## Background
A company that runs robotics courses in schools owns its robots, lends them to classes and repairs them itself. Pupils steer them into walls, pick them up by the top and load them with their own experiments. It needs a small tracked robot chassis with two decks: boards and cells below, experiments on top.

## Goals
- Carry 2 kg on the upper deck, on bases up to 160 x 140 mm.
- Drive at 0.2 m/s or more with that load, climb a 10 degree ramp and turn on the spot.
- Pass over cable covers 14 mm high and up to 120 mm wide between its tracks.
- Survive being held against a wall under full drive, lifted by the upper deck, and turned over loaded.
- Show a class which end is the front.
- Let a technician replace a motor or a wheel and mend a damaged track with hand tools and a soldering iron. Pupils change the cells without tools.
- Stop both tracks with one switch.

## Constraints
- 2,000 a year.
- At most 250 mm long, 300 mm wide and 140 mm high, to fit the storage trays.
- At most 1.8 kg without cells.
- Supply: two 18650 cells in series, 7.4 V; protected cells reach 18.8 x 69 mm.
- Control boards: Arduino Uno outline, 68.6 x 53.3 mm, with a second board plugged on top.
- Experiments use a standard servo (body 20 x 40.5 mm) and a micro servo (11.8 x 22.8 mm), let into the deck.
- Dry, dusty classrooms; hard floors and short carpet.
- Price aim: 120 dollars ex works, without cells.
- The maker is a general light-engineering firm. It has machining, sheet-metal, printing and assembly shops, and regular suppliers for castings, mouldings, pressings, wire parts, plating, circuit boards and catalogue parts.

The designer's answer:

## What the tracks must pull
I allow 1.6 kg for the robot, 0.1 kg for cells and 2 kg of payload: 3.7 kg, or 36 N. Track drag I assume at 10 % of weight, 3.6 N. The sprocket's pitch radius is 25.9 mm.

- **Ramp:** 36 x sin 10° + 3.6 = 9.9 N; half of that x 25.9 mm = 0.13 N m a side.
- **Turn on the spot,** friction 0.6, 162 mm of track down: 36 x 0.6 x 162 / 4 = 875 N mm. Over 223 mm between treads that is 3.9 N; with 1.8 N of drag, 5.7 N x 25.9 mm = 0.15 N m a side.

## Layout

| Choice | Taken | Alternative, and why it loses |
|---|---|---|
| Drive | a gearmotor for each track | one motor with steering brakes can't turn on the spot |
| Motor position | across the robot, on the sprocket's axis | lengthwise motors need bevel gears; crosswise, two 52 mm motors fit between plates 155 mm apart |
| Wheels | rigid axles | sprung arms add pivots and springs to pay for and repair, for little gain at 0.3 m/s indoors |
| Track | pinned links | a rubber belt grips better, but one tear scraps all of it |
| Frame | aluminium sheet | steel of the same thickness adds about 1 kg to 0.54 kg of plates: 2.6 kg, over the limit |

The decks are 200 x 155 mm. Posts at the corners, 180 x 133 mm apart, end flush with the upper deck, so its whole top is free. Outside the side plates come a 10 mm gap and a 45 mm track, 270 mm in all.

## Sprocket size and ground clearance
The 25 mm gearbox hangs on the sprocket's axis, so the sprocket sets the clearance. With an 8.1 mm link, 18 teeth leave 13.8 mm under the gearbox, too little. Twenty leave 16.4 mm.

A turn moves the track 162 mm. On 7.4 V the motor runs free at 116 rpm, 0.31 m/s. It is rated at 0.29 N m, about twice the turning load. The motor bridge limits current to 2 A: 0.216 x (2 - 0.2) = 0.39 N m, taken as 0.38, or 14.7 N of pull.

## Keeping weight off the motor shaft
The sprocket overhangs on the motor's 4 mm shaft; an outboard bearing would need a second plate outside the track. With all the pull on the outer disc, 14.7 N x 40 mm = 588 N mm where the shaft's flat begins, or about 113 MPa.

A knuckle under the sprocket stands 0.32 mm lower than the straight run. I raise the axis 0.4 mm, so on a flat floor, with the load near the middle, the road wheels and idlers carry the robot.

A 12 mm hexagon coupling turns the inner toothed disc and holds the outer one with an M4 screw. One of the three standoffs sits 1 mm further out, so the discs only go together with their teeth in line.

## Wheels and track tension
Six wheels each have two 48 mm discs, 17 mm apart, on MF74 flanged bearings. The worst journal carries half the weight on its outer disc, plus side scrub: 18.2 N x 20.6 mm + 10.9 N x 28.5 mm = 686 N mm. On 3.98 mm that is 111 MPa, roughly half of yield for 303 stainless.

The idler's axle sits in a slot with 3 mm of slack for fitting and 6 mm for wear. That takes up 12 mm of track growth, 0.2 mm a link over 60 links.

## Joining the decks
Fifty-millimetre posts leave 16 mm over the power button; 40 mm posts would leave 6 mm, too little for a finger. Posts of 70 mm would break the height limit.

The posts screw into the upper deck and take nuts below the lower one. Nuts on top would also hold, but threads save four nuts, and the deck lifts off with its posts. Less run-out and the stud's chamfered tip, 2.5 mm sheet gives three turns of M5 x 0.5: about 17 mm² x 138 MPa = 2.3 kN. Coarse M5 would have two. Turned over with 2 kg, each post pulls 5.4 N, or 54 N in a 10 g knock. A 1.5 mm sheet would leave one turn.

A knock on the robot's side bends the studs: 54 N x 25 mm = 1,350 N mm. On the 2.4 mm core of an M3 stud that is about 1,000 MPa, far above brass. So the posts are of cold-drawn steel, 8 mm across flats, with M5 studs: 212 MPa on a 4.02 mm core, and 79 MPa more from tightening: 291 MPa, about two-thirds of yield. The four weigh 94 g, where brass M3 posts weigh 35 g. Tightening puts 1 kN on the threads in the sheet, and prising over the shoulder at most 1,350 / 4 = 340 N more. If the sheet bent only over the shoulder's 8 mm, it would see 1,350 / (8 x 2.5² / 6) = 162 MPa, under its yield of 193 MPa.

In bending, 20 N at mid-span gives 20 x 180 / 4 = 900 N mm. The narrowest section near the middle, 69 mm of metal, sees 13 MPa.

## Pieces and how they are made
At 2,000 robots a year, only pieces used in great numbers pay for tools.

| Piece | Material | Process and what it asks |
|---|---|---|
| Decks, side plates | aluminium 5052-H32, 2.5 mm | laser and brake; inner bend radius 2.5 mm |
| Toothed discs | aluminium 5052-H32, 2 mm | laser; the inner hexagon is broached |
| Wheel discs, 24,000 a year | aluminium 5052-H32, 2 mm | stamped; bearing seat reamed |
| Couplings | brass C360 | turned from hexagon bar, nickel plated |
| Stub axles | stainless 303 | turned from hexagon bar, which leaves a spanner foot |
| Track links, 240,000 a year | acetal | injection-moulded, parted on the pin plane, side slides for the bores |
| Track pins, 240,000 a year | stainless 304 | cold-headed wire |
| Boards | FR4 | etched and reflowed; headers, terminals and switch soldered afterwards |
| Bridge cover | FR4 | routed by the board supplier, without copper |

Gearmotors, bearings, posts, standoffs, cell holder, lamps, terminals and screws are bought. The price aim rules out encoders.

## Boards, cells and wires
The control boards lie across the front of the lower deck and the cell holder across the rear. Its 19 mm bays take protected cells, which lift out sideways between the decks.

Four motor wires drop through a bushed 8 mm hole on the left, and two lamp wires through its twin on the right. Adhesive clips relieve the soldered ends at the motors and the cell holder, and one of the four at the lamps. No wire crosses a moving joint. Two white lamps in the folded front lip mark the front. The upper deck has the same lip, at the rear, with its lamp holes free.

## Assembly and repair
1. Fit bushes, clips, lamps, holder and side plates to the lower deck, then the boards and their wires.
2. Screw the posts into the upper deck, set it on, and tighten four nuts from below.
3. Fit the motors. They come after the nuts because their gearboxes would block a socket at the rear.
4. Fit sprockets and wheels, close the tracks with their last pins and tension the idlers.

For track repair the robot lies on its back. The lower run lies below the side plates' edges, so a thin drift reaches the pins' inner ends.

## Check against the brief

| Target | Verdict |
|---|---|
| 2 kg; base 160 x 140 mm | met: 13 of 193 MPa; the deck's whole 200 x 155 mm is free |
| 0.2 m/s loaded | met at 7.4 V: at least 0.31 x (1 - 0.047 / 0.38) = 0.27 m/s, with the assumed drag and the torque at the current limit taken as stall; on empty cells (6 V) an estimated 0.31 x 6 / 7.4 - 0.04 = 0.21 m/s, to be measured |
| 10° ramp | torque met, 0.13 of 0.29 N m; grip to be tested |
| Turn on the spot | met on hard floors: 0.15 of 0.29 N m, at the assumed friction; short carpet to be tested |
| 14 mm covers | met: 16.4 mm under the gearboxes, and 180 mm between the tracks for covers 120 mm wide |
| Held against a wall | to be tested: 2 A limit, cut-out 2 s into a jam. At friction 0.6 the loaded tracks slip at 10.8 N a side and never jam: (10.8 + 1.8) x 25.9 mm = 0.33 N m, over the rated 0.29, so the cut-out must also act on a lasting overload |
| Lifted, turned over | pull on the threads met: with tightening and prising, 1,000 + 340 + 54 = 1,394 N a post against 2.3 kN; a knock on its side met by the sums, with 291 MPa on the posts' studs, about two-thirds of yield, and at most 162 of 193 MPa on the sheet; still to be tested |
| Front visible | met: two lamps |
| Repair with hand tools | to be tested |
| Cells without tools | met: a cell lifted over the holder's end needs 37.3 of the 50 mm between the decks |
| One switch | met: it cuts the bridges' supply |
| 250 x 300 x 140 mm | met: 227 x 270 x 123 mm, idlers fully forward |
| 1.8 kg | met: 1.6 kg |
| Cells and boards | met: 19 mm bays, 74 mm long inside; boards of the Uno outline |
| Servos | met: bodies pass openings of 21.3 x 41.3 and 12 x 24.8 mm; the standard servo's ear holes are usually about 49.5 mm apart, so its slots are 3.2 mm wide and 49.5 + 3.2 = 52.7 mm long. Slots of 50 x 3 mm would let M3 screws stand only 47 mm apart |
| Dry, dusty rooms | to be tested: bearings have shields, no seals |
| 120 dollars | not costed: suppliers' prices must be added up before release; laser-cut plates, rigid axles and plain brushed motors serve it |

Trade-offs I accept, and points still open:
- The motor's bush carries the track pull, and some weight on a ramp or with a load set far back. It will wear. Whether it may carry 14.7 N so far out is open: the motor's maker must state the permitted radial load.
- A hard drop can bend an axle; one screw frees it from the plate.
- Acetal treads may slip on smooth floors. The ramp needs a friction of tan 10° = 0.18; if they don't reach it, the links need rubber pads, which aren't in the model yet.
- The power button sits 43 mm in from the deck's edge.
- The posts are a special order. A usual 6 mm stud would stand 3.5 mm above the upper deck and could cut a pupil's hand, so the upper studs are 2.5 mm long and end flush.
- The bridges run hot at rated torque on both tracks, an estimated 123 °C in the chip at 25 °C; to be tested. Pupils reach between the decks for the button and the cells and could burn a finger, so a slotted board on two standoffs covers the bridges. The 6 mm gap under it lets air through but no finger. It must be on during the test because it holds heat in.

design.py (build123d, millimetres) builds the pieces and their assembly, and ends with product, the parts list, where each made piece names the folder of its shop programs. Its other words: bodies: what moves as one, the first standing still; joins: how the copies of a body hold; joints: a tree, each at 0 in the pose drawn; stops: copies that meet at the end of a range; loops: pins that close a linkage; couples: gears, screws, belts and cables; cables: drawn only; order: each copy with the way it comes from, and how far; show: about six seconds of the product at work; carries: the load of its use; yearly: how many are made in a year; spec: the ratings, loads, sizes and flows of such a product; drives: what moves each axis; tools: tool points with their payload. Part 1 of 2:

FILE: design.py
"""Double-deck tracked robot chassis. x runs to the rear, y to the robot's right, z up."""

import math
from itertools import accumulate

from build123d import *


# ---- Track link: x from its own pin to the next, y from the inner edge outward, z toward the wheels
PITCH = 8.1
TRACK_W = 45
KNUCKLE_R = 1.55  # also the thickness of the web
KNUCKLE_SEAMS = (4.5, 9.3, 14, 19.6, 24.8, 29.5, 34.5, 40)  # where the knuckles of two links meet
KNUCKLES_W = 43
LINK_PLAY = 0.2
WINDOW_BAND = 3  # the outer sprocket runs behind this knuckle, the inner one behind the first
GROUSER_W, GROUSER_H = 2.2, 2.9
NOTCH_W, NOTCH_DEPTH = 2.8, 0.7  # over the three middle knuckles; they part the bar into four treads
GROUSER_RAMPS = (3.5, 5)  # lengths over which the bar falls to its inner and outer end
RIB_W = 0.8
TAB_FROM, TAB_TO = 1.2, 5
HORN_Y, HORN_H = (8.2, 22.8), 4.5  # between the discs of a wheel
HORN_FOOT, HORN_TIP = (4, 1.6), (1.6, 1)
PIN_D, PIN_L, PIN_HEAD_D, PIN_HEAD_H = 1.2, 42.5, 2, 0.6
PIN_TIP_D, PIN_POINT = 0.6, 1  # the point finds each knuckle's bore
# The bores in a pin's own link and in the one before lie off centre by their play, so that a taut track has just its pitch
PIN_GRIP_D, PIN_RUN_D = 1.3, 1.4
GRIP_BORE_X, RUN_BORE_X = (PIN_GRIP_D - PIN_D) / 2, PITCH - (PIN_RUN_D - PIN_D) / 2
PIN_SEAT_D, SEAT_MOUTH = 1.4, 0.15  # in the outer knuckle, which the pin's neck stretches by 1.4 %
PIN_NECK_D, PIN_KNURL = 1.42, 2.5  # the neck is drawn at the mean diameter of its fine cross knurl

# ---- Running gear
TEETH = 20
RUN_LINKS = 20  # in each straight run, drawn taut without its sag
LINKS = TEETH + 2 * RUN_LINKS
LINK_TURN = 360 / TEETH
PITCH_R = PITCH / 2 / math.sin(math.pi / TEETH)
RUN_R = PITCH / 2 / math.tan(math.pi / TEETH)  # from the axles to the pins of a straight run
AXLE_Z = RUN_R + GROUSER_H
# A knuckle under the sprocket stands 0.32 lower than a straight run. Its axis is raised by more, so that it never lifts the road wheels
SPROCKET_LIFT, RISING_LINKS = 0.4, 6
SPROCKET_Z = AXLE_Z + SPROCKET_LIFT
SPROCKET_X = 75
IDLER_X = SPROCKET_X - RUN_LINKS * PITCH
WHEEL_X = {"idler": IDLER_X, "front road wheel": -32.5, "rear road wheel": 22.5}
WHEEL_TURN = {"idler": -50, "front road wheel": -130, "rear road wheel": 150}
SPROCKET_TURN = -90
TRACK_Y, SPROCKET_Y, WHEEL_Y = 90, 91, 95  # inner faces, from the middle of the robot

DISC_T = 2
SPOKES = 3
WHEEL_D, WHEEL_BOLT_R, WHEEL_GAP = 48, 8.5, 17
WHEEL_WINDOW, SPROCKET_WINDOW = (11.5, 19.5), (12, 19)  # inner and outer radius
WINDOW_ANGLE, WINDOW_CORNER = 70, 1
HANG_R, HANG_D = 17, 2.5  # a disc hangs by this hole in the anodising bath; on a sprocket it marks the keyed spoke
SPROCKET_D, SPROCKET_BOLT_R, SPROCKET_GAP = 55.4, 11.5, 28
KEY_OFFSET = 1  # one screw stands further out, so that the two discs go together only with their teeth in line
ROOT_R, SEAT_R, FLANK_ANGLE, TIP_R = 24.3, 2.5, 30, 0.8

# Flanged ball bearing MF74ZZ
BEARING_BORE, BEARING_D, BEARING_W, FLANGE_D, FLANGE_W, INNER_RING_D = 4, 7, 2.5, 8.2, 0.6, 5
BEARING_SEAT = 6.99  # reamed for a press fit
AXLE_D, JOURNAL_D = 6, 3.98
AXLE_TAP, AXLE_END_TAP = 9, 7  # depths of the M4 and the M2 thread
FOOT_AF, FOOT_T = 9, 1.2  # an axle's hexagon foot bridges the slot, and takes a spanner while its screw is tightened
WASHER_D, WASHER_BORE, WASHER_T = 9, 4.3, 0.8  # ISO 7089 M4, under the head of an idler's screw
END_FLOAT = 0.4  # the inner rings slide on the journal and are never clamped; it covers the scatter of discs and standoffs
COUPLING_AF, COUPLING_Y, HEX_PLAY = 12, 81, 0.2
SPROCKET_AF = COUPLING_AF + HEX_PLAY  # the inner disc's hexagon, broached to slip over drawn bar (h11)
NOSE_D, NOSE_L = 10, 3  # the coupling's round end runs between the heads of the motor's screws
COUPLING_TAP, SET_SCREW_AT = 10, 6

# Gearmotor 25GA-370: two M3 holes 17 apart, and a 4 mm D shaft
GEARBOX_D, GEARBOX_L, CAN_D, CAN_L = 25, 21, 24.4, 31
BOSS_D, BOSS_H, MOTOR_HOLES, MOTOR_TAP = 7, 2.5, 17, 4.5
SHAFT_D, SHAFT_FLAT, SHAFT_L, FLAT_L = 4, 3.5, 14.5, 10
TAG_R, TAG_L = 9, 4.5
CAN_DENT, CAN_LANCE, CAN_CRIMP = (2.6, 0.6), (9, 2.6, 0.4), (1.6, 3, 1)  # they hold the magnets and the end cap
MOTOR_L = GEARBOX_L + CAN_L
TAG_EYE = TAG_L - 1.2  # from the motor's tail

# ---- Frame
SHEET, BEND_R = 2.5, 2.5
M3_HOLE, M4_HOLE = 3.2, 4.3
M3_WIDE, M5_WIDE = 3.4, 5.5  # in laser-cut patterns that another piece must match
DECK_L, DECK_W, DECK_CORNER = 200, 155, 10
AXLE_DROP = 39.5  # from the underside of the deck
DECK_Z = AXLE_Z + AXLE_DROP
DECK_TOP = DECK_Z + SHEET
LIP_X, LIP_W, LIP_DEPTH, LIP_CORNER = 105.5, 108, 30.5, 13
LAMP_Y, LAMP_DROP, LAMP_HOLE = 30, 14.5, 14.2
POST_X, POST_Y, POST_L = 90, 66.5, 50
POST_THREAD, POST_MOUTH = 5, 5.4  # the posts screw into the upper deck, through a chamfer on its underside, and end flush with its top
POST_AF, POST_STUD = 8, 8  # the lower stud takes a nut
UPPER_Z = DECK_TOP + POST_L
FRAME_SCREW_X, FRAME_SCREW_Y = (32.5, 62.5), 69.5
CABLE_HOLE, LAMP_CABLE_HOLE, SIDE_HOLE = (-47.5, 37.5), (-72, 32), (0, 44.5)
HOLDER_SCREW_X = (42.7, 62.2)
LAMP_HOLES = [(-LIP_X, s * LAMP_Y, SHEET - LAMP_DROP) for s in (-1, 1)]

SIDE_Y = DECK_W / 2  # inner face of a side plate
SIDE_FRONT, SIDE_REAR, SIDE_DEPTH, SIDE_CORNER = -99, 95, 50.5, 6
SIDE_TOP = SHEET + BEND_R  # its upper edge lies where the bends end
TAB_X, TAB_L, TAB_W = 47.5, 50, 16
TAB_HOLES = [(s * x, SIDE_Y - FRAME_SCREW_Y, 0) for x in FRAME_SCREW_X for s in (-1, 1)]
VENT_X, VENT_PITCH, VENT_W, VENT_L, VENT_DROP, VENT_HOLE_DROP = (-56, -5, 44), 8, 2.5, 15, 35, 18.5
TENSION_TRAVEL, TENSION_SPARE = 9, 6  # the idler's slot, and what is left of it in front of a taut new track: 0.2 a link

# ---- Boards: the Arduino Uno outline, holes and headers
PCB_T, GRID = 1.6, 2.54
UNO_OUTLINE = [(0, 0), (66, 0), (66, 2.5), (68.6, 5.1), (68.6, 37.9), (66, 40.4), (66, 51.8), (64.5, 53.3), (0, 53.3)]
UNO_HOLES = [(14, 2.5), (15.3, 50.7), (66, 7.6), (66, 35.5)]
UNO_HEADERS = {"power": (36.83, 2.54, 8), "analogue": (57.15, 2.54, 6), "high": (32.77, 50.8, 8), "low": (54.61, 50.8, 8)}  # middle and poles
BOARD_X, BOARD_Y, BOARD_STANDOFF = -65.5, 41.5, 6
SOCKET_H, HEADER_PIN, HEADER_GRIP, HEADER_OUT, HEADER_TAIL, HEADER_DRILL = 8.5, 0.64, 0.61, 6, 3, 1
CONTROLLER_Z = DECK_TOP + BOARD_STANDOFF
SHIELD_Z = CONTROLLER_Z + PCB_T + SOCKET_H + GRID + 0.2  # the DC jack keeps it from going right home
TERMINAL_PITCH, TERMINAL_FRONT, TERMINAL_BACK, TERMINAL_H, TERMINAL_DRILL, TERMINAL_WIRE_Z = 5, 4, 3.6, 10, 1.3, 3.6
TERMINALS = {"left motor": (63.5, 15, 90), "right motor": (63.5, 25, 90), "lamps": (6, 15, -90), "cells": (6, 25, -90), "servo supply": (6, 35, -90)}  # middle and turn
SERVO_HEADERS, SERVO_ROWS, SERVO_POLES = [(22, 12.5), (47, 12.5)], 3, 8
SERIAL_SOCKET = (58, 42, 4)
JACK, USB_PORT = (9.4, 7), (2.9, 38)  # on the controller's right edge
POWER_SWITCH, SWITCH_W, SWITCH_H, SWITCH_PINS = (7, 46.5), 8, 8, (2.5, 5.4)
PLUNGER_W, PLUNGER_FOOT, SWITCH_TRAVEL, SWITCH_LATCHED = 4.2, (5.8, 4), 2.5, 1.5
COVER_AT, COVER_L, COVER_W, COVER_SPAN = (35, 28.5), 44, 20, 36  # it keeps fingers off the motor bridges, which sit under its middle
COVER_HOLES = [(COVER_AT[0] + s * COVER_SPAN / 2, COVER_AT[1]) for s in (-1, 1)]

# Holder for two 18650 cells; the buyer adds protected cells, 18.8 x 69 at most
HOLDER_L, HOLDER_W, HOLDER_H, HOLDER_SIDE_H, HOLDER_WALL, HOLDER_FLOOR = 77, 41, 18.5, 15.5, 1.4, 2.2
HOLDER_X = sum(HOLDER_SCREW_X) / 2
BAY_W, BAY_CORNER, CELL_PITCH = 19, 5, 20
CELL_Z = HOLDER_FLOOR + BAY_W / 2
EYELET_RECESS = (8, 0.4)
SUNK_HEAD_D, HEAD_SUNK = 5.6, 0.3  # nylon screws, below the floor on which the cells lie

# Lamp: a 10 mm LED in a chromed M14 x 1 holder
BEZEL_D, BEZEL_TIP_D, BEZEL_H, LAMP_THREAD, BARREL_L, LED_D = 16, 13.5, 6.5, 14, 11, 10
LAMP_WASHER_D, LAMP_WASHER_T, LAMP_NUT_AF, LAMP_NUT_T, LED_LEAD_L = 18, 0.8, 16, 2.5, 17

STANDOFF_AF, STUD_L = 4.7, 6
WIRE_D, WIRE_PITCH = 1.4, 1.45  # AWG 22, and side by side

# Snap bushes, put into the cable holes from below, and self-adhesive clips that relieve the soldered ends
CABLE_HOLE_D, BUSH_BORE, BUSH_HEAD, BUSH_BARB = 8, 6.4, (9.5, 1), (8.6, 1)
CLIP_W, CLIP_T, CLIP_HOOK_L, CLIP_ROOM = 10, 1, 6, (3, WIRE_D)
MOTOR_CLIP_X, LAMP_CLIP_X, CELL_CLIP = 26, -62, (19, 46)

# ---- The deck's pattern, with the lip at -x. Holes by diameter; those off the centre line come in pairs.
BOARD_HOLES = [(BOARD_X + v, BOARD_Y - u) for u, v in UNO_HOLES]
SPARE_BOARD_HOLES = [(-63, -21), (-63, 21), (-15, -21), (-15, 20.5), (-49.5, 19.5), (-22, 19.5), (-37, -24), (-22, -24), (-38.5, -11.5)]
POST_HOLES = [(s * POST_X, side * POST_Y) for side in (-1, 1) for s in (-1, 1)]
BRACKET_HOLES = [(x, y) for xs, ys in ((FRAME_SCREW_X, (45, FRAME_SCREW_Y)), ((39.5, 55.5), (50, 64.5))) for x in xs for y in ys]
DECK_HOLES = {
    3: [(28.5, 10.5), (35.5, 3.5), (35.5, 10.5), (35.5, 17.5), (HOLDER_SCREW_X[0], 10.5)],
    M3_WIDE: [(HOLDER_SCREW_X[0], 0)],
    3.8: [*BRACKET_HOLES, *[(-x, y) for x, y in BRACKET_HOLES], (-79, 42), (-16, 42), (-10, 69), (10, 69), (27, 0), (52.2, 0), (57.2, 7), (HOLDER_SCREW_X[1], 0)],
    CABLE_HOLE_D: [CABLE_HOLE, LAMP_CABLE_HOLE],
    14: [(75.5, 0)],
    15: [SIDE_HOLE],
}
# Slots: middle, length, width, angle
DECK_SLOTS = [(-90, 0, 86, 3.5, 90), (90, 0, 86, 3.5, 90), (-45.5, 0, 31, 3, 90), (0, 59, 23, 3, 0), (32, 34, 23, 3, 0), (82, 60, 20, 3.2, -45), (-82, 60, 20, 3.2, 45)]
# Seats for a standard and a micro servo: middle, length, width, and the ears' places, span and width
SERVO_SEATS = [(8.5, 21.3, 41.3, (-5, 5), 52.7, M3_HOLE), (-76, 12, 24.8, (0,), 32, 2.5)]

SIDES = {"left": -1, "right": 1}
ON_FLOOR = (Align.CENTER, Align.CENTER, Align.MIN)
HANGING = (Align.CENTER, Align.CENTER, Align.MAX)


def both_sides(points):
    return sorted({(x, s * y) for x, y in points for s in (-1, 1)})


def hexagon(across_flats):
    """A sketch with flats across x."""
    with BuildSketch(mode=Mode.PRIVATE) as shape:
        RegularPolygon(across_flats / 2, 6, major_radius=False, rotation=30)
    return shape.sketch


# ---- Frame
def deck_face(post_holes):
    with BuildSketch(mode=Mode.PRIVATE) as face:
        RectangleRounded(DECK_L, DECK_W, DECK_CORNER)
        with Locations((-DECK_L / 2, 0)):
            Rectangle(LIP_X - SHEET - BEND_R - DECK_L / 2, LIP_W, align=(Align.MAX, Align.CENTER))
        for d, points in DECK_HOLES.items():
            with Locations(*both_sides(points)):
                Circle(d / 2, mode=Mode.SUBTRACT)
        for d, points in ((M3_WIDE, BOARD_HOLES), (M3_HOLE, SPARE_BOARD_HOLES), *[(M5_WIDE, [at]) for at in post_holes]):
            with Locations(*points):
                Circle(d / 2, mode=Mode.SUBTRACT)
        for x, y, length, width, angle in DECK_SLOTS:
            with Locations(*[Location((x, s * y), s * angle) for s in ((-1, 1) if y else (1,))]):
                SlotOverall(length, width, mode=Mode.SUBTRACT)
        for x, length, width, ears, span, ear_w in SERVO_SEATS:
            with Locations((x, 0)):
                Rectangle(length, width, mode=Mode.SUBTRACT)
                with Locations(*[(at, 0) for at in ears]):
                    SlotOverall(span, ear_w, rotation=90, mode=Mode.SUBTRACT)
    return face.sketch


def lip_face():
    """The flat of the lip; x runs down from the end of the bend."""
    with BuildSketch(mode=Mode.PRIVATE) as face:
        Rectangle(LIP_DEPTH - SHEET - BEND_R, LIP_W, align=(Align.MIN, Align.CENTER))
        fillet(face.vertices().group_by(Axis.X)[-1], LIP_CORNER)
    return face.sketch


def bend_section(x, y):
    """A quarter ring about the origin, in the quadrant of (x, y)."""
    with BuildSketch(mode=Mode.PRIVATE) as ring:
        Circle(BEND_R + SHEET)
        Circle(BEND_R, mode=Mode.SUBTRACT)
        with Locations((x * (BEND_R + SHEET), y * (BEND_R + SHEET))):
            Rectangle(2 * (BEND_R + SHEET), 2 * (BEND_R + SHEET), mode=Mode.INTERSECT)
    return ring.sketch


def make_deck(post_holes=POST_HOLES):
    with BuildPart() as deck:
        extrude(deck_face(post_holes), amount=SHEET)
        with BuildSketch(Plane((-LIP_X + SHEET + BEND_R, 0, -BEND_R), x_dir=(1, 0, 0), z_dir=(0, -1, 0))):
            add(bend_section(-1, 1))
        extrude(amount=LIP_W / 2, both=True)
        with BuildSketch(Plane((-LIP_X, 0, -BEND_R), x_dir=(0, 0, -1), z_dir=(1, 0, 0))):
            add(lip_face())
        extrude(amount=SHEET)
        with Locations(*[Plane(at, z_dir=(-1, 0, 0)).location for at in LAMP_HOLES]):
            Hole(LAMP_HOLE / 2, SHEET)
    return deck.part


def make_upper_deck():
    """Like the lower deck, but tapped M5 x 0.5 for the posts."""
    blank = make_deck(post_holes=[])
    with BuildPart() as deck:
        add(blank)
        with Locations(*[Plane((x, y, 0), z_dir=(0, 0, -1)).location for x, y in POST_HOLES]):
            CounterSinkHole(POST_THREAD / 2, POST_MOUTH / 2, counter_sink_angle=90)
    return deck.part


def side_face():
    """A side plate seen from the left; the underside of the deck is at y = 0."""
    with BuildSketch(mode=Mode.PRIVATE) as face:
        with Locations((SIDE_FRONT, -SIDE_TOP)):
            RectangleRounded(SIDE_REAR - SIDE_FRONT, SIDE_DEPTH - SIDE_TOP, SIDE_CORNER, align=(Align.MIN, Align.MAX))
        with Locations((SPROCKET_X, SPROCKET_Z - DECK_Z)):
            Circle((BOSS_D + 0.3) / 2, mode=Mode.SUBTRACT)
            with GridLocations(MOTOR_HOLES, 0, 2, 1):
                Circle(M3_WIDE / 2, mode=Mode.SUBTRACT)
        with Locations(*[(x, -AXLE_DROP) for x in WHEEL_X.values() if x != IDLER_X]):
            Circle(M4_HOLE / 2, mode=Mode.SUBTRACT)
        with Locations((IDLER_X - TENSION_SPARE + TENSION_TRAVEL / 2, -AXLE_DROP)):
            SlotCenterToCenter(TENSION_TRAVEL, M4_HOLE, mode=Mode.SUBTRACT)
        with Locations(*[(x, 0) for x in VENT_X]), GridLocations(VENT_PITCH, 0, 3, 1):
            with Locations((0, -VENT_DROP)):
                SlotOverall(VENT_L, VENT_W, rotation=90, mode=Mode.SUBTRACT)
            with Locations((0, -VENT_HOLE_DROP)):
                Circle(VENT_W / 2, mode=Mode.SUBTRACT)
    return face.sketch


def tab_face():
    """Both tabs of a side plate; y runs inward from the end of the bend."""
    with BuildSketch(mode=Mode.PRIVATE) as face:
        with GridLocations(2 * TAB_X, 0, 2, 1):
            Rectangle(TAB_L, TAB_W - SHEET - BEND_R, align=(Align.CENTER, Align.MIN))
    return face.sketch


def make_left_side_plate():
    """The inner face lies on y = 0, the top of the tabs on z = 0."""
    with BuildPart() as plate:
        with BuildSketch(Plane.XZ):
            add(side_face())
        extrude(amount=SHEET)
        with BuildSketch(*[Plane((x, BEND_R, -SIDE_TOP), x_dir=(0, 1, 0), z_dir=(1, 0, 0)) for x in (-TAB_X, TAB_X)]):
            add(bend_section(-1, 1))
        extrude(amount=TAB_L / 2, both=True)
        with BuildSketch(Plane((0, BEND_R, -SHEET))):
            add(tab_face())
        extrude(amount=SHEET)
        with Locations(*TAB_HOLES):
            Hole(M3_HOLE / 2, SHEET)
    return plate.part


def make_right_side_plate():
    left = make_left_side_plate()
    with BuildPart() as plate:
        add(left)
        mirror(about=Plane.XZ, mode=Mode.REPLACE)
    return plate.part


# ---- Wheels and sprockets
def polar(radius, angle):
    return radius * math.cos(math.radians(angle)), radius * math.sin(math.radians(angle))


def spoke_angles(first=0):
    return [first + 360 * k / SPOKES for k in range(SPOKES)]


SPROCKET_SCREWS = [polar(SPROCKET_BOLT_R + KEY_OFFSET * (angle == 0), angle) for angle in spoke_angles()]


def disc_windows(inner, outer):
    """One window between each two spokes; the first spoke lies on x."""
    with BuildSketch(mode=Mode.PRIVATE) as window:
        Circle(outer)
        Circle(inner, mode=Mode.SUBTRACT)
        Polygon((0, 0), polar(2 * outer, -WINDOW_ANGLE / 2), polar(2 * outer, WINDOW_ANGLE / 2), align=None, mode=Mode.INTERSECT)
        fillet(window.vertices(), WINDOW_CORNER)
    with BuildSketch(mode=Mode.PRIVATE) as windows:
        with PolarLocations(0, SPOKES, start_angle=180 / SPOKES):
            add(window.sketch)
    return windows.sketch


def make_wheel_disc():
    """Its bearing goes in from the top."""
    with BuildPart() as disc:
        with BuildSketch():
            Circle(WHEEL_D / 2)
            add(disc_windows(*WHEEL_WINDOW), mode=Mode.SUBTRACT)
        extrude(amount=DISC_T)
        with Locations((0, 0, DISC_T)):
            CounterSinkHole(BEARING_SEAT / 2, BEARING_D / 2 + EDGE, counter_sink_angle=90)
        with PolarLocations(WHEEL_BOLT_R, SPOKES):
            Hole(M3_HOLE / 2)
        with Locations((HANG_R, 0)):
            Hole(HANG_D / 2)
    return disc.part


def sprocket_face():
    """Teeth, windows and screw holes; a tooth lies on x."""
    seat = ROOT_R + SEAT_R
    foot = (seat - SEAT_R * math.sin(math.radians(FLANK_ANGLE)), SEAT_R * math.cos(math.radians(FLANK_ANGLE)))
    rise = polar(2 * SEAT_R, FLANK_ANGLE)
    with BuildSketch(mode=Mode.PRIVATE) as gap:
        with BuildLine():
            ThreePointArc(foot, (ROOT_R, 0), (foot[0], -foot[1]))
            Polyline((foot[0], -foot[1]), (foot[0] + rise[0], -foot[1] - rise[1]), (foot[0] + rise[0], foot[1] + rise[1]), foot)
        make_face()
    with BuildSketch(mode=Mode.PRIVATE) as face:
        Circle(SPROCKET_D / 2)
        with PolarLocations(0, TEETH, start_angle=LINK_TURN / 2):
            add(gap.sketch, mode=Mode.SUBTRACT)
        fillet([v for v in face.vertices() if math.hypot(v.X, v.Y) > PITCH_R + 1 and abs(v.Y) > 0.01], TIP_R)
        add(disc_windows(*SPROCKET_WINDOW), mode=Mode.SUBTRACT)
        with Locations(*SPROCKET_SCREWS):
            Circle(M3_HOLE / 2, mode=Mode.SUBTRACT)
        with Locations((HANG_R + 1, 0)):
            Circle(HANG_D / 2, mode=Mode.SUBTRACT)
    return face.sketch


def make_outer_sprocket():
    with BuildPart() as disc:
        extrude(sprocket_face(), amount=DISC_T)
        Hole(M4_HOLE / 2)
    return disc.part


def make_inner_sprocket(across_flats=SPROCKET_AF):
    """Its hexagon takes the torque from the coupling."""
    with BuildPart() as disc:
        extrude(sprocket_face(), amount=DISC_T)
        extrude(hexagon(across_flats), amount=DISC_T, mode=Mode.SUBTRACT)
    return disc.part


COUPLING_L = SPROCKET_Y + DISC_T + SPROCKET_GAP - COUPLING_Y
COUPLING_BORE_L = SIDE_Y + SHAFT_L - COUPLING_Y  # the shaft's end seats on the bore's flat floor, which sets the teeth on the track's line
PILOT_D, PILOT_LEFT = 3.9, 0.2  # the drilled hole, and what the reamer leaves of it beside the shaft's chamfer
COLLAR_L = WHEEL_Y - FLANGE_W - SIDE_Y - SHEET
WHEEL_W = WHEEL_GAP + 2 * (DISC_T + FLANGE_W)  # over both bearings
AXLE_L = COLLAR_L + WHEEL_W + END_FLOAT  # the end screw seats on the axle
EDGE = 0.3  # lead-in chamfers
TAP_DRILL = {2: 1.6, 3: 2.5, 4: 3.3}
TAP_RUN_OUT = {2: 1.5, 4: 2.5}  # how much deeper than its thread a hole is drilled


def blind_hole(d, depth, core_d, core_depth, point_angle=118):
    """The half section, along +y, of a tapped or reamed hole with its chamfer and the drilled hole under it."""
    point = core_d / 2 / math.tan(math.radians(point_angle / 2))
    with BuildSketch(mode=Mode.PRIVATE) as section:
        Polygon((0, 0), (d / 2 + 0.2, 0), (d / 2, 0.2), (d / 2, depth), (core_d / 2, depth), (core_d / 2, core_depth), (0, core_depth + point), align=None)
    return section.sketch


def tapped_hole(d, depth):
    return blind_hole(d, depth, TAP_DRILL[d], depth + TAP_RUN_OUT[d])


def far_end(z):
    return Plane((0, 0, z), x_dir=(1, 0, 0), z_dir=(0, 1, 0))


def make_stub_axle():
    """z = 0 seats on the side plate. The shoulder is chamfered to touch the inner ring only."""
    with BuildPart() as axle:
        Cylinder(AXLE_D / 2, COLLAR_L, align=ON_FLOOR)
        chamfer(axle.edges().filter_by(GeomType.CIRCLE).sort_by(Axis.Z)[-1], (AXLE_D - INNER_RING_D) / 2)
        Cylinder(JOURNAL_D / 2, AXLE_L, align=ON_FLOOR)
        chamfer(axle.edges().filter_by(GeomType.CIRCLE).sort_by(Axis.Z)[-1], EDGE)
        with BuildSketch():
            RegularPolygon(FOOT_AF / 2, 6, major_radius=False)
        extrude(amount=FOOT_T)
        with BuildSketch(Plane.XZ):
            add(tapped_hole(4, AXLE_TAP))
        revolve(axis=Axis.Z, mode=Mode.SUBTRACT)
        with BuildSketch(far_end(AXLE_L)):
            add(tapped_hole(2, AXLE_END_TAP))
        revolve(axis=Axis.Z, mode=Mode.SUBTRACT)
    return axle.part


def make_coupling():
    """z = 0 faces the motor; the set screw comes in from +y."""
    corner_r = COUPLING_AF / math.sqrt(3)
    with BuildPart() as coupling:
        with BuildSketch():
            RegularPolygon(corner_r, 6)
        extrude(amount=COUPLING_L)
        with BuildSketch(Plane.XZ):
            land, rise = COUPLING_AF / 2 - EDGE, corner_r - COUPLING_AF / 2 + 2 * EDGE
            Polygon((0, 0), (NOSE_D / 2 - EDGE, 0), (NOSE_D / 2, EDGE), (NOSE_D / 2, NOSE_L), (land, NOSE_L), (land + rise, NOSE_L + rise),
                    (land + rise, COUPLING_L - rise), (land, COUPLING_L), (0, COUPLING_L), align=None)
        revolve(axis=Axis.Z, mode=Mode.INTERSECT)
        with BuildSketch(Plane.XZ):
            add(blind_hole(SHAFT_D, COUPLING_BORE_L - PILOT_LEFT, PILOT_D, COUPLING_BORE_L, 180))
        revolve(axis=Axis.Z, mode=Mode.SUBTRACT)
        with BuildSketch(far_end(COUPLING_L)):
            add(tapped_hole(4, COUPLING_TAP))
        revolve(axis=Axis.Z, mode=Mode.SUBTRACT)
        with BuildSketch(Plane.XZ):
            with Locations((0, SET_SCREW_AT)):
                Circle(3 / 2)
        extrude(amount=-COUPLING_AF, mode=Mode.SUBTRACT)
    return coupling.part


# ---- Track
SEAMS = (0, *KNUCKLE_SEAMS, KNUCKLES_W)
BANDS = [(a + LINK_PLAY / 2 * (a > 0), b - LINK_PLAY / 2 * (b < KNUCKLES_W)) for a, b in zip(SEAMS, SEAMS[1:])]
GRIP_BANDS, RUN_BANDS = BANDS[::2], BANDS[1::2]  # knuckles that grip the link's own pin, and those that run on the next
KNUCKLE_ROOM = KNUCKLE_R + LINK_PLAY


def across(y):
    """The section of a link at y; a positive extrusion runs toward its inner edge."""
    return Plane.XZ.offset(-y)


def rib_edge(seam, way, inset):
    """One flank of the rib that slants from a gripping knuckle over a seam to the running knuckle on that way."""
    start, end = seam - way * (LINK_PLAY / 2 + RIB_W - inset), seam + way * (LINK_PLAY / 2 + inset)
    return [(0, start), (KNUCKLE_ROOM, start), (PITCH - KNUCKLE_ROOM, end), (PITCH, end)]


def link_body():
    """A link without its pin holes."""
    ways = [(seam, 1 if k % 2 == 0 else -1) for k, seam in enumerate(KNUCKLE_SEAMS)]
    with BuildPart(mode=Mode.PRIVATE) as link:
        with BuildSketch():  # the web, on which the wheels run
            with Locations((PITCH / 2, 0)):
                Rectangle(PITCH - 2 * KNUCKLE_ROOM, KNUCKLE_SEAMS[-1], align=(Align.CENTER, Align.MIN))
            for x, bands in ((0, GRIP_BANDS), (PITCH / 2, RUN_BANDS)):
                for a, b in bands:
                    with Locations((x, a)):
                        Rectangle(PITCH / 2, b - a, align=Align.MIN)
            with Locations((TAB_FROM, GRIP_BANDS[-1][0])):
                Rectangle(TAB_TO - TAB_FROM, TRACK_W - GRIP_BANDS[-1][0], align=Align.MIN)
            Polygon((0, 0), (PITCH, 0), *rib_edge(*ways[0], 0)[::-1], align=None, mode=Mode.SUBTRACT)
            Polygon(*rib_edge(*ways[2 * WINDOW_BAND - 1], 0), *rib_edge(*ways[2 * WINDOW_BAND], 0)[::-1], align=None, mode=Mode.SUBTRACT)
        extrude(amount=KNUCKLE_R)
        with BuildSketch():
            for seam, way in ways:
                Polygon(*(rib_edge(seam, way, 0) + rib_edge(seam, way, RIB_W)[::-1])[::way], align=None)
        extrude(amount=KNUCKLE_R, both=True)
        for x, bands in ((0, GRIP_BANDS), (PITCH, RUN_BANDS)):
            for a, b in bands:
                with BuildSketch(across(b)):
                    with Locations((x, 0)):
                        Circle(KNUCKLE_R)
                extrude(amount=b - a)
        with BuildSketch(Plane.YZ):  # the grouser bar, which bridges the knuckles of the link before
            inner, outer = GROUSER_RAMPS
            with BuildLine():
                Polyline((0, -KNUCKLE_ROOM), (0, 0), (KNUCKLES_W, 0), (KNUCKLES_W, -KNUCKLE_ROOM))
                TangentArc((KNUCKLES_W - outer, -GROUSER_H), (KNUCKLES_W, -KNUCKLE_ROOM), tangent=(1, 0))
                Line((KNUCKLES_W - outer, -GROUSER_H), (inner, -GROUSER_H))
                TangentArc((inner, -GROUSER_H), (0, -KNUCKLE_ROOM), tangent=(-1, 0))
            make_face()
            for (_, a), (b, _) in zip(GRIP_BANDS, GRIP_BANDS[1:]):
                with Locations((a, 0)):
                    Rectangle(b - a, KNUCKLE_ROOM, align=(Align.MIN, Align.MAX), mode=Mode.SUBTRACT)
            with Locations(*[(sum(band) / 2, -GROUSER_H) for band in GRIP_BANDS[1:-1]]):
                Trapezoid(NOTCH_W, NOTCH_DEPTH, 70, align=(Align.CENTER, Align.MIN), mode=Mode.SUBTRACT)
        extrude(amount=GROUSER_W / 2, both=True)
        for y in HORN_Y:
            for z, size in ((KNUCKLE_R, HORN_FOOT), (KNUCKLE_R + HORN_H, HORN_TIP)):
                with BuildSketch(Plane((PITCH / 2, y, z))):
                    Rectangle(*size)
            loft()
    return link.part


def pin_seat():
    """The room for a pin's neck in the outer knuckle, with its lead-in."""
    r, start = PIN_SEAT_D / 2, GRIP_BANDS[-1][0] - LINK_PLAY
    with BuildPart(mode=Mode.PRIVATE) as seat:
        with BuildSketch():
            Polygon((0, start), (r, start), (r, KNUCKLES_W - SEAT_MOUTH), (r + SEAT_MOUTH, KNUCKLES_W), (0, KNUCKLES_W), align=None)
        revolve(axis=Axis.Y)
    return seat.part


def make_track_link():
    with BuildPart() as link:
        add(link_body())
        add(pin_seat(), mode=Mode.SUBTRACT)
        for x, d, end in ((GRIP_BORE_X, PIN_GRIP_D, RUN_BANDS[-1][0]), (RUN_BORE_X, PIN_RUN_D, TRACK_W)):
            with BuildSketch(across(end)):
                with Locations((x, 0)):
                    Circle(d / 2)
            extrude(amount=end, mode=Mode.SUBTRACT)
    return link.part


def make_track_pin():
    with BuildPart() as pin:
        Cylinder(PIN_D / 2, PIN_L - PIN_POINT, align=HANGING)
        with Locations((0, 0, -PIN_L)):
            Cone(PIN_TIP_D / 2, PIN_D / 2, PIN_POINT, align=ON_FLOOR)
        Cylinder(PIN_NECK_D / 2, PIN_KNURL, align=HANGING)
        with Locations((0, 0, -PIN_KNURL)):
            Cone(PIN_D / 2, PIN_NECK_D / 2, EDGE, align=HANGING)
        Cylinder(PIN_HEAD_D / 2, PIN_HEAD_H, align=ON_FLOOR)
        fillet(pin.edges().sort_by(Axis.Z)[-1], 0.3)
    return pin.part


# ---- Boards
def pin_row(poles, rows=1):
    return [(GRID * (k - (poles - 1) / 2), GRID * (r - (rows - 1) / 2)) for r in range(rows) for k in range(poles)]


def shifted(points, u, v):
    return [(u + x, v + y) for x, y in points]


UNO_PINS = [p for u, v, poles in UNO_HEADERS.values() for p in shifted(pin_row(poles), u, v)]
SWITCH_LEGS = [(k * SWITCH_PINS[0], s * SWITCH_PINS[1] / 2) for s in (-1, 1) for k in (-1, 0, 1)]


def terminal_pins(name):
    u, v, _ = TERMINALS[name]
    return [(u, v + s * TERMINAL_PITCH / 2) for s in (-1, 1)]


def bare_board(holes):
    with BuildPart() as board:
        with BuildSketch():
            Polygon(*UNO_OUTLINE, align=None)
            for d, points in holes.items():
                with Locations(*points):
                    Circle(d / 2, mode=Mode.SUBTRACT)
        extrude(amount=PCB_T)
    return board.part


def make_controller_board():
    return bare_board({M3_HOLE: UNO_HOLES, HEADER_DRILL: UNO_PINS})


def make_motor_shield():
    servo_pins = [p for u, v in SERVO_HEADERS for p in shifted(pin_row(SERVO_POLES, SERVO_ROWS), u, v)]
    others = shifted(pin_row(SERIAL_SOCKET[2]), *SERIAL_SOCKET[:2]) + shifted(SWITCH_LEGS, *POWER_SWITCH)
    return bare_board({M3_HOLE: UNO_HOLES[:1] + COVER_HOLES, HEADER_DRILL: UNO_PINS + servo_pins + others, TERMINAL_DRILL: [p for name in TERMINALS for p in terminal_pins(name)]})


def make_bridge_cover():
    """A board without copper; its slots let the heat out."""
    with BuildPart() as cover:
        with BuildSketch():
            RectangleRounded(COVER_L, COVER_W, 2)
            with GridLocations(COVER_SPAN, 0, 2, 1):
                Circle(M3_HOLE / 2, mode=Mode.SUBTRACT)
            with GridLocations(2 * VENT_W, 0, 5, 1):
                SlotOverall(VENT_L, VENT_W, rotation=90, mode=Mode.SUBTRACT)
        extrude(amount=PCB_T)
    return cover.part


# ---- Bought parts of the boards
def make_pin_socket(poles):
    with BuildPart() as socket:
        Box(poles * GRID, GRID, SOCKET_H, align=ON_FLOOR)
        with Locations(*pin_row(poles)):
            Box(0.6, 0.3, HEADER_TAIL, align=HANGING)
            with Locations((0, 0, SOCKET_H)):
                Box(HEADER_GRIP, HEADER_GRIP, HEADER_OUT + 0.5, align=HANGING, mode=Mode.SUBTRACT)
                Box(1.2, 1.2, 0.4, align=HANGING, mode=Mode.SUBTRACT)
    return socket.part


def make_header_bar(poles, rows=1):
    with BuildPart() as bar:
        with BuildSketch():
            Rectangle(poles * GRID, rows * GRID)
            with Locations(*pin_row(poles, rows)):
                Rectangle(HEADER_GRIP, HEADER_GRIP, mode=Mode.SUBTRACT)
        extrude(amount=GRID)
    return bar.part


def make_header_pins(poles, rows=1):
    with BuildPart() as pins:
        with Locations(*[(x, y, -HEADER_TAIL) for x, y in pin_row(poles, rows)]):
            Box(HEADER_PIN, HEADER_PIN, HEADER_TAIL + GRID + HEADER_OUT, align=ON_FLOOR)
    return pins.part


def make_terminal_housing():
    """Two poles along x; the wires come from -y."""
    with BuildPart() as housing:
        with BuildSketch(Plane.YZ):
            Polygon((-TERMINAL_FRONT, 0), (TERMINAL_BACK, 0), (TERMINAL_BACK, 6.4), (TERMINAL_BACK - 1, TERMINAL_H), (1.4 - TERMINAL_FRONT, TERMINAL_H), (-TERMINAL_FRONT, 6.4), align=None)
        extrude(amount=TERMINAL_PITCH, both=True)
        with GridLocations(TERMINAL_PITCH, 0, 2, 1):
            with Locations((0, -TERMINAL_FRONT, 1.2)):
                Box(3.6, TERMINAL_FRONT + 2.4, 4.8, align=(Align.CENTER, Align.MIN, Align.MIN), mode=Mode.SUBTRACT)
            with Locations((0, 0, 6)):
                Cylinder(1.9, TERMINAL_H, align=ON_FLOOR, mode=Mode.SUBTRACT)
            Cylinder(0.5, 4, mode=Mode.SUBTRACT)
    return housing.part


def make_terminal_clamps():
    with BuildPart() as clamps:
        with GridLocations(TERMINAL_PITCH, 0, 2, 1):
            with Locations((0, -0.5, TERMINAL_WIRE_Z)):
                Box(3.6, 5.8, 4.8)
                Box(2.6, 6, 3, mode=Mode.SUBTRACT)
            with Locations((0, 0, 1.2)):
                Cylinder(0.5, 4.7, align=HANGING)
            with Locations((0, 0, 6)):
                Cylinder(1.8, 3.2, align=ON_FLOOR)
            with Locations((0, 0, 9.2)):
                Box(4, 0.6, 1.6, mode=Mode.SUBTRACT)
    return clamps.part


def make_switch_body():
    with BuildPart() as body:
        Box(SWITCH_W, SWITCH_W, SWITCH_H, align=ON_FLOOR)
        with Locations(*SWITCH_LEGS):
            Box(0.6, 0.3, HEADER_TAIL, align=HANGING)
        width, height = PLUNGER_FOOT
        with Locations((0, 0, SWITCH_H - 0.8)):
            Box(width + 0.2, width + 0.2, height + SWITCH_TRAVEL, align=HANGING, mode=Mode.SUBTRACT)
            Box(PLUNGER_W + 0.2, PLUNGER_W + 0.2, 2, mode=Mode.SUBTRACT)
    return body.part


def make_switch_plunger():
    with BuildPart() as plunger:
        width, height = PLUNGER_FOOT
        with Locations((0, 0, SWITCH_H - 0.8)):
            Box(width, width, height, align=HANGING)
            Box(PLUNGER_W, PLUNGER_W, 3.3, align=ON_FLOOR)
            Box(2.5, 3, 6.3, align=ON_FLOOR)
    return plunger.part


# ---- Other bought parts
def make_gearmotor():
    """The face lies on z = 0 and the motor at -z."""
    r, can = GEARBOX_D / 2, CAN_D / 2
    with BuildPart() as motor:
        with BuildSketch(Plane.XZ):
            Polygon(
                (0, BOSS_H), (0, -MOTOR_L - 2), (2.6, -MOTOR_L - 2), (3.2, -MOTOR_L), (3.2, 0.5 - MOTOR_L), (4, 0.5 - MOTOR_L), (4, -MOTOR_L), (can - 0.4, -MOTOR_L), (can, 0.4 - MOTOR_L),
                (can, 1.8 - MOTOR_L), (can - 0.2, 2 - MOTOR_L), (can, 2.2 - MOTOR_L), (can, -GEARBOX_L - 1.2), (can - 1, -GEARBOX_L - 0.3), (can - 1, -GEARBOX_L),
                (r, -GEARBOX_L), (r, -4.2), (r - 0.2, -4), (r, -3.8), (r, -0.3), (r - 0.3, 0), (BOSS_D / 2, 0), (BOSS_D / 2, BOSS_H), align=None)
        revolve(axis=Axis.Z)
        with Locations((0, 0, BOSS_H)):
            Hole(SHAFT_D / 2 + 0.01, 8)
        with GridLocations(MOTOR_HOLES, 0, 2, 1):
            Cylinder(3 / 2, MOTOR_TAP, align=HANGING, mode=Mode.SUBTRACT)
        with Locations((0, 0, -MOTOR_L)), GridLocations(14, 0, 2, 1):  # vents
            Cylinder(1, 1.5, align=ON_FLOOR, mode=Mode.SUBTRACT)
        with Locations((0, 0, -GEARBOX_L - 2.8)), PolarLocations(can - CAN_DENT[1], 4, start_angle=45):
            Cone(CAN_DENT[0] / 4, CAN_DENT[0] / 2, CAN_DENT[1], rotation=(0, 90, 0), align=ON_FLOOR, mode=Mode.SUBTRACT)
        length, width, depth = CAN_LANCE
        with BuildSketch(*[Plane((*polar(can, angle), -GEARBOX_L - CAN_L / 2), x_dir=(0, 0, 1), z_dir=(*polar(1, angle), 0)) for angle in (45, 225)]):
            SlotOverall(length, width)
        extrude(amount=-depth, mode=Mode.SUBTRACT)
        with Locations((0, 0, -MOTOR_L)), PolarLocations(can, 4, start_angle=45):
            Box(*CAN_CRIMP, align=ON_FLOOR, mode=Mode.SUBTRACT)
        with BuildSketch(Plane.YZ):  # solder tags
            with Locations((-TAG_R, -MOTOR_L), (TAG_R, -MOTOR_L)):
                SlotOverall(2 * TAG_L, 2.4, rotation=90)
                with Locations((0, -TAG_EYE)):
                    Circle(0.55, mode=Mode.SUBTRACT)
        extrude(amount=0.2, both=True)
    return motor.part


def make_gearmotor_shaft():
    """The flat faces -x."""
    with BuildPart() as shaft:
        with Locations((0, 0, SHAFT_L)):
            Cylinder(SHAFT_D / 2 - 0.01, SHAFT_L + 8 - BOSS_H - 0.1, align=HANGING)
        chamfer(shaft.edges().sort_by(Axis.Z)[-1], EDGE)
        with Locations((SHAFT_D / 2 - SHAFT_FLAT, 0, SHAFT_L)):
            Box(SHAFT_D, SHAFT_D, FLAT_L, align=(Align.MAX, Align.CENTER, Align.MAX), mode=Mode.SUBTRACT)
    return shaft.part


def make_bearing_outer_ring():
    """The flange's outer face lies on z = 0; the shields stand back from the faces."""
    with BuildPart() as ring:
        Cylinder(BEARING_D / 2, BEARING_W, align=ON_FLOOR)
        chamfer(ring.edges().sort_by(Axis.Z)[-1], 0.1)
        Cylinder(FLANGE_D / 2, FLANGE_W, align=ON_FLOOR)
        with Locations((0, 0, 0), (0, 0, BEARING_W)):
            Cylinder(3.15, 0.5, mode=Mode.SUBTRACT)
        Hole(INNER_RING_D / 2 + 0.03)
    return ring.part


def make_ring(outside, bore, height):
    with BuildPart() as ring:
        Cylinder(outside / 2, height, align=ON_FLOOR)
        Hole(bore / 2)
    return ring.part


def make_standoff(length):
    with BuildPart() as standoff:
        extrude(hexagon(STANDOFF_AF), amount=length)
        with Locations((0, 0, 0), (0, 0, length)):
            Cylinder(3 / 2, 2 * 7.5, mode=Mode.SUBTRACT)
    return standoff.part


def make_stud_standoff(length, depth):
    """Tapped at z = 0, with its stud on top."""
    with BuildPart() as standoff:
        extrude(hexagon(STANDOFF_AF), amount=length)
        Cylinder(3 / 2, length + STUD_L, align=ON_FLOOR)
        chamfer(standoff.edges().sort_by(Axis.Z)[-1], EDGE)
        Cylinder(3 / 2, depth, align=ON_FLOOR, mode=Mode.SUBTRACT)
    return standoff.part


def make_post():
    """A stud at each end; the lower one finds its hole in the lower deck and takes a nut under it"""
    with BuildPart() as post:
        extrude(hexagon(POST_AF), amount=POST_L)
        with Locations((0, 0, -POST_STUD)):
            Cylinder(POST_THREAD / 2, POST_STUD + POST_L + SHEET, align=ON_FLOOR)
        rims = post.edges().sort_by(Axis.Z)
        chamfer([rims[0], rims[-1]], EDGE)
    return post.part


def make_cap_screw(d, length):
    head, key = {3: (5.5, 2.5), 4: (7, 3)}[d]
    with BuildPart() as screw:
        Cylinder(head / 2, d, align=ON_FLOOR)
        Cylinder(d / 2, length, align=HANGING)
        rims = screw.edges().sort_by(Axis.Z)
        chamfer([rims[0], rims[-1]], d / 10)
        with BuildSketch(Plane.XY.offset(d)):
            add(hexagon(key))
        extrude(amount=-0.55 * d, mode=Mode.SUBTRACT)
    return screw.part


def make_pan_screw(d, length, collar=None):
    head, height = {2: (4, 1.6), 3: (5.6, 2.4)}[d]
    with BuildPart() as screw:
        Cylinder(head / 2, height, align=ON_FLOOR)
        fillet(screw.edges().sort_by(Axis.Z)[-1], height / 2)
        Cylinder(d / 2, length, align=HANGING)
        chamfer(screw.edges().sort_by(Axis.Z)[0], d / 10)
        if collar:
            Cylinder(collar / 2, 0.4, align=ON_FLOOR)
        with Locations((0, 0, height)), PolarLocations(0, 2, angular_range=180):
            Box(d, d / 4, height, mode=Mode.SUBTRACT)
    return screw.part


def make_countersunk_screw():
    with BuildPart() as screw:
        Cone(3 / 2, SUNK_HEAD_D / 2, (SUNK_HEAD_D - 3) / 2, align=HANGING)
        Cylinder(3 / 2, 8, align=HANGING)
        with PolarLocations(0, 2, angular_range=180):
            Box(2.8, 0.7, 2, mode=Mode.SUBTRACT)
    return screw.part

def make_set_screw():
    with BuildPart() as screw:
        Cylinder(3 / 2, 4, align=HANGING)
        chamfer(screw.edges().sort_by(Axis.Z)[0], 0.35)
        extrude(hexagon(1.5), amount=-1.5, mode=Mode.SUBTRACT)
    return screw.part


def make_nut(d, across_flats, height):
    with BuildPart() as nut:
        Cylinder(0.59 * across_flats, height, align=ON_FLOOR)
        chamfer(nut.edges().filter_by(GeomType.CIRCLE), min(0.1 * across_flats, 0.4 * height))
        extrude(hexagon(across_flats), amount=height, mode=Mode.INTERSECT)
        Hole(d / 2)
    return nut.part


def make_lamp_bezel():
    """It seats on z = 0 and shines toward +z."""
    with BuildPart() as bezel:
        with BuildSketch(Plane.XZ):
            Polygon((LED_D / 2, 0), (LED_D / 2, -BARREL_L), (LAMP_THREAD / 2, -BARREL_L), (LAMP_THREAD / 2, 0), (BEZEL_D / 2, 0), (BEZEL_D / 2, 0.8),
                    (BEZEL_TIP_D / 2, BEZEL_H), (BEZEL_TIP_D / 2 - 0.8, BEZEL_H), align=None)
        revolve(axis=Axis.Z)
    return bezel.part


def make_lamp_led():
    with BuildPart() as led:
        with Locations((0, 0, BEZEL_H)):
            Cylinder(LED_D / 2, 13.5, align=HANGING)
        fillet(led.edges().sort_by(Axis.Z)[-1], LED_D / 2 - 0.2)
    return led.part


def make_lamp_plug():
    with BuildPart() as plug:
        with Locations((0, 0, -BARREL_L)):
            Cylinder(LED_D / 2, BARREL_L + BEZEL_H - 13.5, align=ON_FLOOR)
            Cylinder(LED_D / 2 + 1, 1.5, align=HANGING)
        with GridLocations(GRID, 0, 2, 1):
            Box(0.6, 0.6, 2 * LED_LEAD_L, mode=Mode.SUBTRACT)
    return plug.part


def make_lamp_leads():
    with BuildPart() as leads:
        with Locations((0, 0, -LED_LEAD_L)), GridLocations(GRID, 0, 2, 1):
            Box(0.6, 0.6, LED_LEAD_L + BEZEL_H - 13.5, align=ON_FLOOR)
    return leads.part


def make_cable_bush():
    """Its head bears on z = 0."""
    (head, head_t), (barb, barb_l), neck, grip = BUSH_HEAD, BUSH_BARB, CABLE_HOLE_D / 2 - 0.05, SHEET + 0.05
    with BuildPart() as bush:
        with BuildSketch(Plane.XZ):
            Polygon((BUSH_BORE / 2, -head_t), (head / 2, -head_t), (head / 2, 0), (neck, 0), (neck, grip), (barb / 2, grip),
                    (neck - 0.2, grip + barb_l), (BUSH_BORE / 2, grip + barb_l), align=None)
        revolve(axis=Axis.Z)
        with PolarLocations(0, 2, start_angle=45, angular_range=180):
            Box(head, 0.8, grip + barb_l, align=ON_FLOOR, mode=Mode.SUBTRACT)
    return bush.part


def make_cable_clip():
    """It sticks on z = 0 and pinches two wires that run along x."""
    half, room = CLIP_ROOM[0] / 2, CLIP_ROOM[1]
    with BuildPart() as clip:
        Box(CLIP_W, CLIP_W, CLIP_T, align=ON_FLOOR)
        fillet(clip.edges().filter_by(Axis.Z), 1)
        with BuildSketch(Plane.YZ):
            with Locations((0, CLIP_T)):
                Polygon((-half - CLIP_T, 0), (-half, 0), (-half, room), (half, room), (half, room - 0.4), (half + CLIP_T, room + 0.4),
                        (half + CLIP_T, room + CLIP_T), (-half - CLIP_T, room + CLIP_T), align=None)
        extrude(amount=CLIP_HOOK_L / 2, both=True)
    return clip.part


HOLDER_END = HOLDER_L / 2 - HOLDER_WALL
HOLDER_CONTACTS = [(s * CELL_PITCH / 2, end) for s in (-1, 1) for end in (-1, 1)]
STRAP_SPRING, STRAP_EYELET = HOLDER_CONTACTS[::2]  # on the left, where the cells are strapped together


def make_holder_tray():
    """The cells lie along y."""
    with BuildPart() as tray:
        Box(HOLDER_W, HOLDER_L, HOLDER_H, align=ON_FLOOR)
        fillet(tray.edges().filter_by(Axis.Y).group_by(Axis.Z)[-1], 3)
        fillet(tray.edges().filter_by(Axis.Y).group_by(Axis.Z)[0], 1.5)
        with BuildSketch(Plane.XZ):
            with Locations((0, HOLDER_FLOOR)), GridLocations(CELL_PITCH, 0, 2, 1):
                RectangleRounded(BAY_W, BAY_W / 2 + BAY_CORNER + 1, BAY_CORNER, align=(Align.CENTER, Align.MIN))
            with Locations((0, CELL_Z)):
                Rectangle(CELL_PITCH, HOLDER_H, align=(Align.CENTER, Align.MIN))
            with Locations((0, HOLDER_SIDE_H)), GridLocations(HOLDER_W, 0, 2, 1):  # the long walls curl in over the cells
                Polygon((-1, 0), (0, -2.3), (1, 0), align=None)
        extrude(amount=HOLDER_END, both=True, mode=Mode.SUBTRACT)
        with BuildSketch(Plane.YZ):  # the long walls are lower, with a dip for the fingers and slits that free the clips
            with Locations((0, HOLDER_SIDE_H)):
                Rectangle(2 * HOLDER_END, HOLDER_H, align=(Align.CENTER, Align.MIN))
                Trapezoid(28, 7, 60, rotation=180, align=(Align.CENTER, Align.CENTER))
                with GridLocations(2 * HOLDER_END - 2.5, 0, 2, 1):
                    Rectangle(2.5, 5)
        extrude(amount=HOLDER_W, both=True, mode=Mode.SUBTRACT)
        with Locations(*[(x, end * HOLDER_END, CELL_Z) for x, end in HOLDER_CONTACTS if (x, end) != STRAP_SPRING]):
            Cylinder(1.5, 2 * HOLDER_WALL, rotation=(90, 0, 0), mode=Mode.SUBTRACT)
        width, depth = EYELET_RECESS
        with BuildSketch(Plane.XZ.offset(HOLDER_L / 2)):  # recesses in the left end
            with Locations((STRAP_EYELET[0], CELL_Z)):
                RectangleRounded(width, width, 1)
            with Locations((0, CELL_Z)):
                Rectangle(1.5, width)
            with Locations((STRAP_SPRING[0], CELL_Z)):
                Circle(3)
                Circle(1.2, mode=Mode.SUBTRACT)
        extrude(amount=-depth, mode=Mode.SUBTRACT)
        with Locations(*[(x - HOLDER_X, 0, HOLDER_FLOOR) for x in HOLDER_SCREW_X]):
            CounterSinkHole(M3_HOLE / 2, SUNK_HEAD_D / 2 + HEAD_SUNK, counter_sink_angle=90)
    return tray.part


def make_holder_contacts():
    """A plate at each end of each cell, a spring on the minus ones, a strap that puts the cells in series, and three clinched eyelets."""
    coil = Helix(pitch=2.7, height=10.8, radius=5, cone_angle=-12)
    with BuildPart() as spring:
        with BuildSketch(Plane(coil @ 0, z_dir=coil % 0)):
            Circle(0.35)
        sweep(path=coil, is_frenet=True)
    with BuildPart() as contacts:
        for x, end in HOLDER_CONTACTS:
            with Locations(Plane((x, end * HOLDER_END, CELL_Z), x_dir=(1, 0, 0), z_dir=(0, -end, 0)).location):
                Cylinder(5.6 if x * end > 0 else 3.5, 0.6, align=ON_FLOOR)
                if (x, end) != STRAP_SPRING:
                    wall = HOLDER_WALL - EYELET_RECESS[1] * ((x, end) == STRAP_EYELET)
                    Cylinder(1.5, wall, align=HANGING)
                    with Locations((0, 0, -wall)):
                        Cylinder(2.6, 0.5, align=HANGING)
                        Cylinder(0.9, 2, mode=Mode.SUBTRACT)
                        with PolarLocations(2.3, 6):
                            Box(1.2, 0.6, 0.5, align=HANGING, mode=Mode.SUBTRACT)
                if x * end > 0:
                    with Locations((0, 0, 0.5)):
                        add(spring.part)
        with Locations((0, -HOLDER_END, CELL_Z + 1)):
            Box(CELL_PITCH, 0.4, 2, align=(Align.CENTER, Align.MIN, Align.CENTER))
    return contacts.part


# ---- Places
def outward(side, x, y, z=AXLE_Z, turn=0):
    """At y from the middle on that side, with z pointing away from the robot."""
    return Plane((x, side * y, z), x_dir=(-side, 0, 0), z_dir=(0, side, 0)).location * Rot(0, 0, turn)


def up(z):
    return Pos(0, 0, z)


def down(z):
    return Pos(0, 0, z) * Rot(180, 0, 0)


def on_spokes(radius):
    return [Rot(0, 0, angle) * Pos(radius, 0) for angle in spoke_angles()]


def on_board(z, u=0, v=0, turn=0):
    return Location((BOARD_X + v, BOARD_Y - u, z), (0, 0, turn - 90))


def heading(k):
    """Of the k-th place in the loop, from +x upward. Place 0 lies under the idler, and both runs rise behind the rear road wheel."""
    half, k = divmod(k, LINKS // 2)
    rising = 0 < k <= RISING_LINKS if half % 2 else RUN_LINKS - RISING_LINKS <= k < RUN_LINKS
    return 180 * half + LINK_TURN * max(k - RUN_LINKS, 0) + rising * math.degrees(math.asin(SPROCKET_LIFT / RISING_LINKS / PITCH))


LOOP = list(accumulate((Vector(polar(PITCH, heading(k))) for k in range(LINKS - 1)), initial=Vector(IDLER_X - PITCH / 2, GROUSER_H)))


def pin_number(side, k):
    """Where in the loop the pin of link k lies. The left track is the right one, turned half round."""
    return k if side > 0 else RUN_LINKS + 1 - k


def link_place(side, k):
    own, following = (Vector(at.X, side * TRACK_Y, at.Y) for at in (LOOP[pin_number(side, n) % LINKS] for n in (k, k + 1)))
    return Plane(own, x_dir=following - own, z_dir=(following - own).cross(Vector(0, side, 0))).location


WHEELS = {f"{name} {wheel}": outward(side, x, WHEEL_Y, turn=WHEEL_TURN[wheel]) for name, side in SIDES.items() for wheel, x in WHEEL_X.items()}
IDLERS = [name for name in WHEELS if name.endswith("idler")]
SPROCKETS = [outward(side, SPROCKET_X, SPROCKET_Y, SPROCKET_Z, SPROCKET_TURN) for side in SIDES.values()]
MOTORS = [outward(side, SPROCKET_X, SIDE_Y, SPROCKET_Z) for side in SIDES.values()]
LINK_PLACES = [link_place(side, k) for side in SIDES.values() for k in range(LINKS)]
FRAME_SCREWS = [Pos(s * x, side * FRAME_SCREW_Y) for side in SIDES.values() for x in FRAME_SCREW_X for s in (-1, 1)]
POSTS = [Pos(x, y) for x, y in POST_HOLES]
LAMP_Z = DECK_TOP - LAMP_DROP
LAMPS = [Plane((-LIP_X - LAMP_WASHER_T, side * LAMP_Y, LAMP_Z), x_dir=(0, 1, 0), z_dir=(-1, 0, 0)).location for side in SIDES.values()]
WHEEL_OUT, SPROCKET_OUT = WHEEL_GAP + 2 * DISC_T, SPROCKET_GAP + 2 * DISC_T
AXLE_SEAT = SIDE_Y + SHEET - WHEEL_Y
SHIELD_TOP = SHIELD_Z + PCB_T
COVER_Z = SHIELD_TOP + BOARD_STANDOFF
TAG_Y = SIDE_Y - MOTOR_L - TAG_EYE
CLIPS = {
    **{name: Pos(MOTOR_CLIP_X, side * TAG_Y) * down(DECK_Z) for name, side in SIDES.items()},
    "lamps": Pos(LAMP_CLIP_X, 0) * down(DECK_Z) * Rot(0, 0, 90),
    "cells": Pos(*CELL_CLIP) * up(DECK_TOP),
}

if __name__ == "__main__":
    deck, wheel_disc, inner_sprocket, outer_sprocket = make_deck(), make_wheel_disc(), make_inner_sprocket(), make_outer_sprocket()
    axle, coupling, link, pin = make_stub_axle(), make_coupling(), make_track_link(), make_track_pin()
    motor, shaft, outer_ring, inner_ring = make_gearmotor(), make_gearmotor_shaft(), make_bearing_outer_ring(), make_ring(INNER_RING_D, BEARING_BORE, BEARING_W)
    post, post_nut, board_standoff = make_post(), make_nut(POST_THREAD, 8, 4.7), make_stud_standoff(BOARD_STANDOFF, 4.5)
    wheel_standoff, sprocket_standoff = make_standoff(WHEEL_GAP), make_standoff(SPROCKET_GAP)
    m3x6, m3x8, m4x10 = (make_cap_screw(*size) for size in ((3, 6), (3, 8), (4, 10)))
    washer, bush, clip = make_ring(WASHER_D, WASHER_BORE, WASHER_T), make_cable_bush(), make_cable_clip()
    pan_screw, end_screw, holder_screw, set_screw, nut = make_pan_screw(3, 5), make_pan_screw(2, 6, INNER_RING_D), make_countersunk_screw(), make_set_screw(), make_nut(3, 5.5, 2.4)
    bezel, led, plug, leads = make_lamp_bezel(), make_lamp_led(), make_lamp_plug(), make_lamp_leads()
    lamp_washer, lamp_nut = make_ring(LAMP_WASHER_D, LAMP_HOLE, LAMP_WASHER_T), make_nut(LAMP_THREAD, LAMP_NUT_AF, LAMP_NUT_T)
    sockets, bars, pins = ({poles: make(poles) for poles in (6, 8)} for make in (make_pin_socket, make_header_bar, make_header_pins))
    servo_bar, servo_pins = make_header_bar(SERVO_POLES, SERVO_ROWS), make_header_pins(SERVO_POLES, SERVO_ROWS)
    housing, clamps = make_terminal_housing(), make_terminal_clamps()
    wheels = list(WHEELS.values())
    bearings = [w * at for w in wheels for at in (up(-FLANGE_W), down(WHEEL_W - FLANGE_W))]
    headers = {poles: [(u, v) for u, v, n in UNO_HEADERS.values() if n == poles] for poles in (6, 8)}

    assembly = Compound(children=[
        Location((0, 0, DECK_Z)) * deck,  # Deck-1
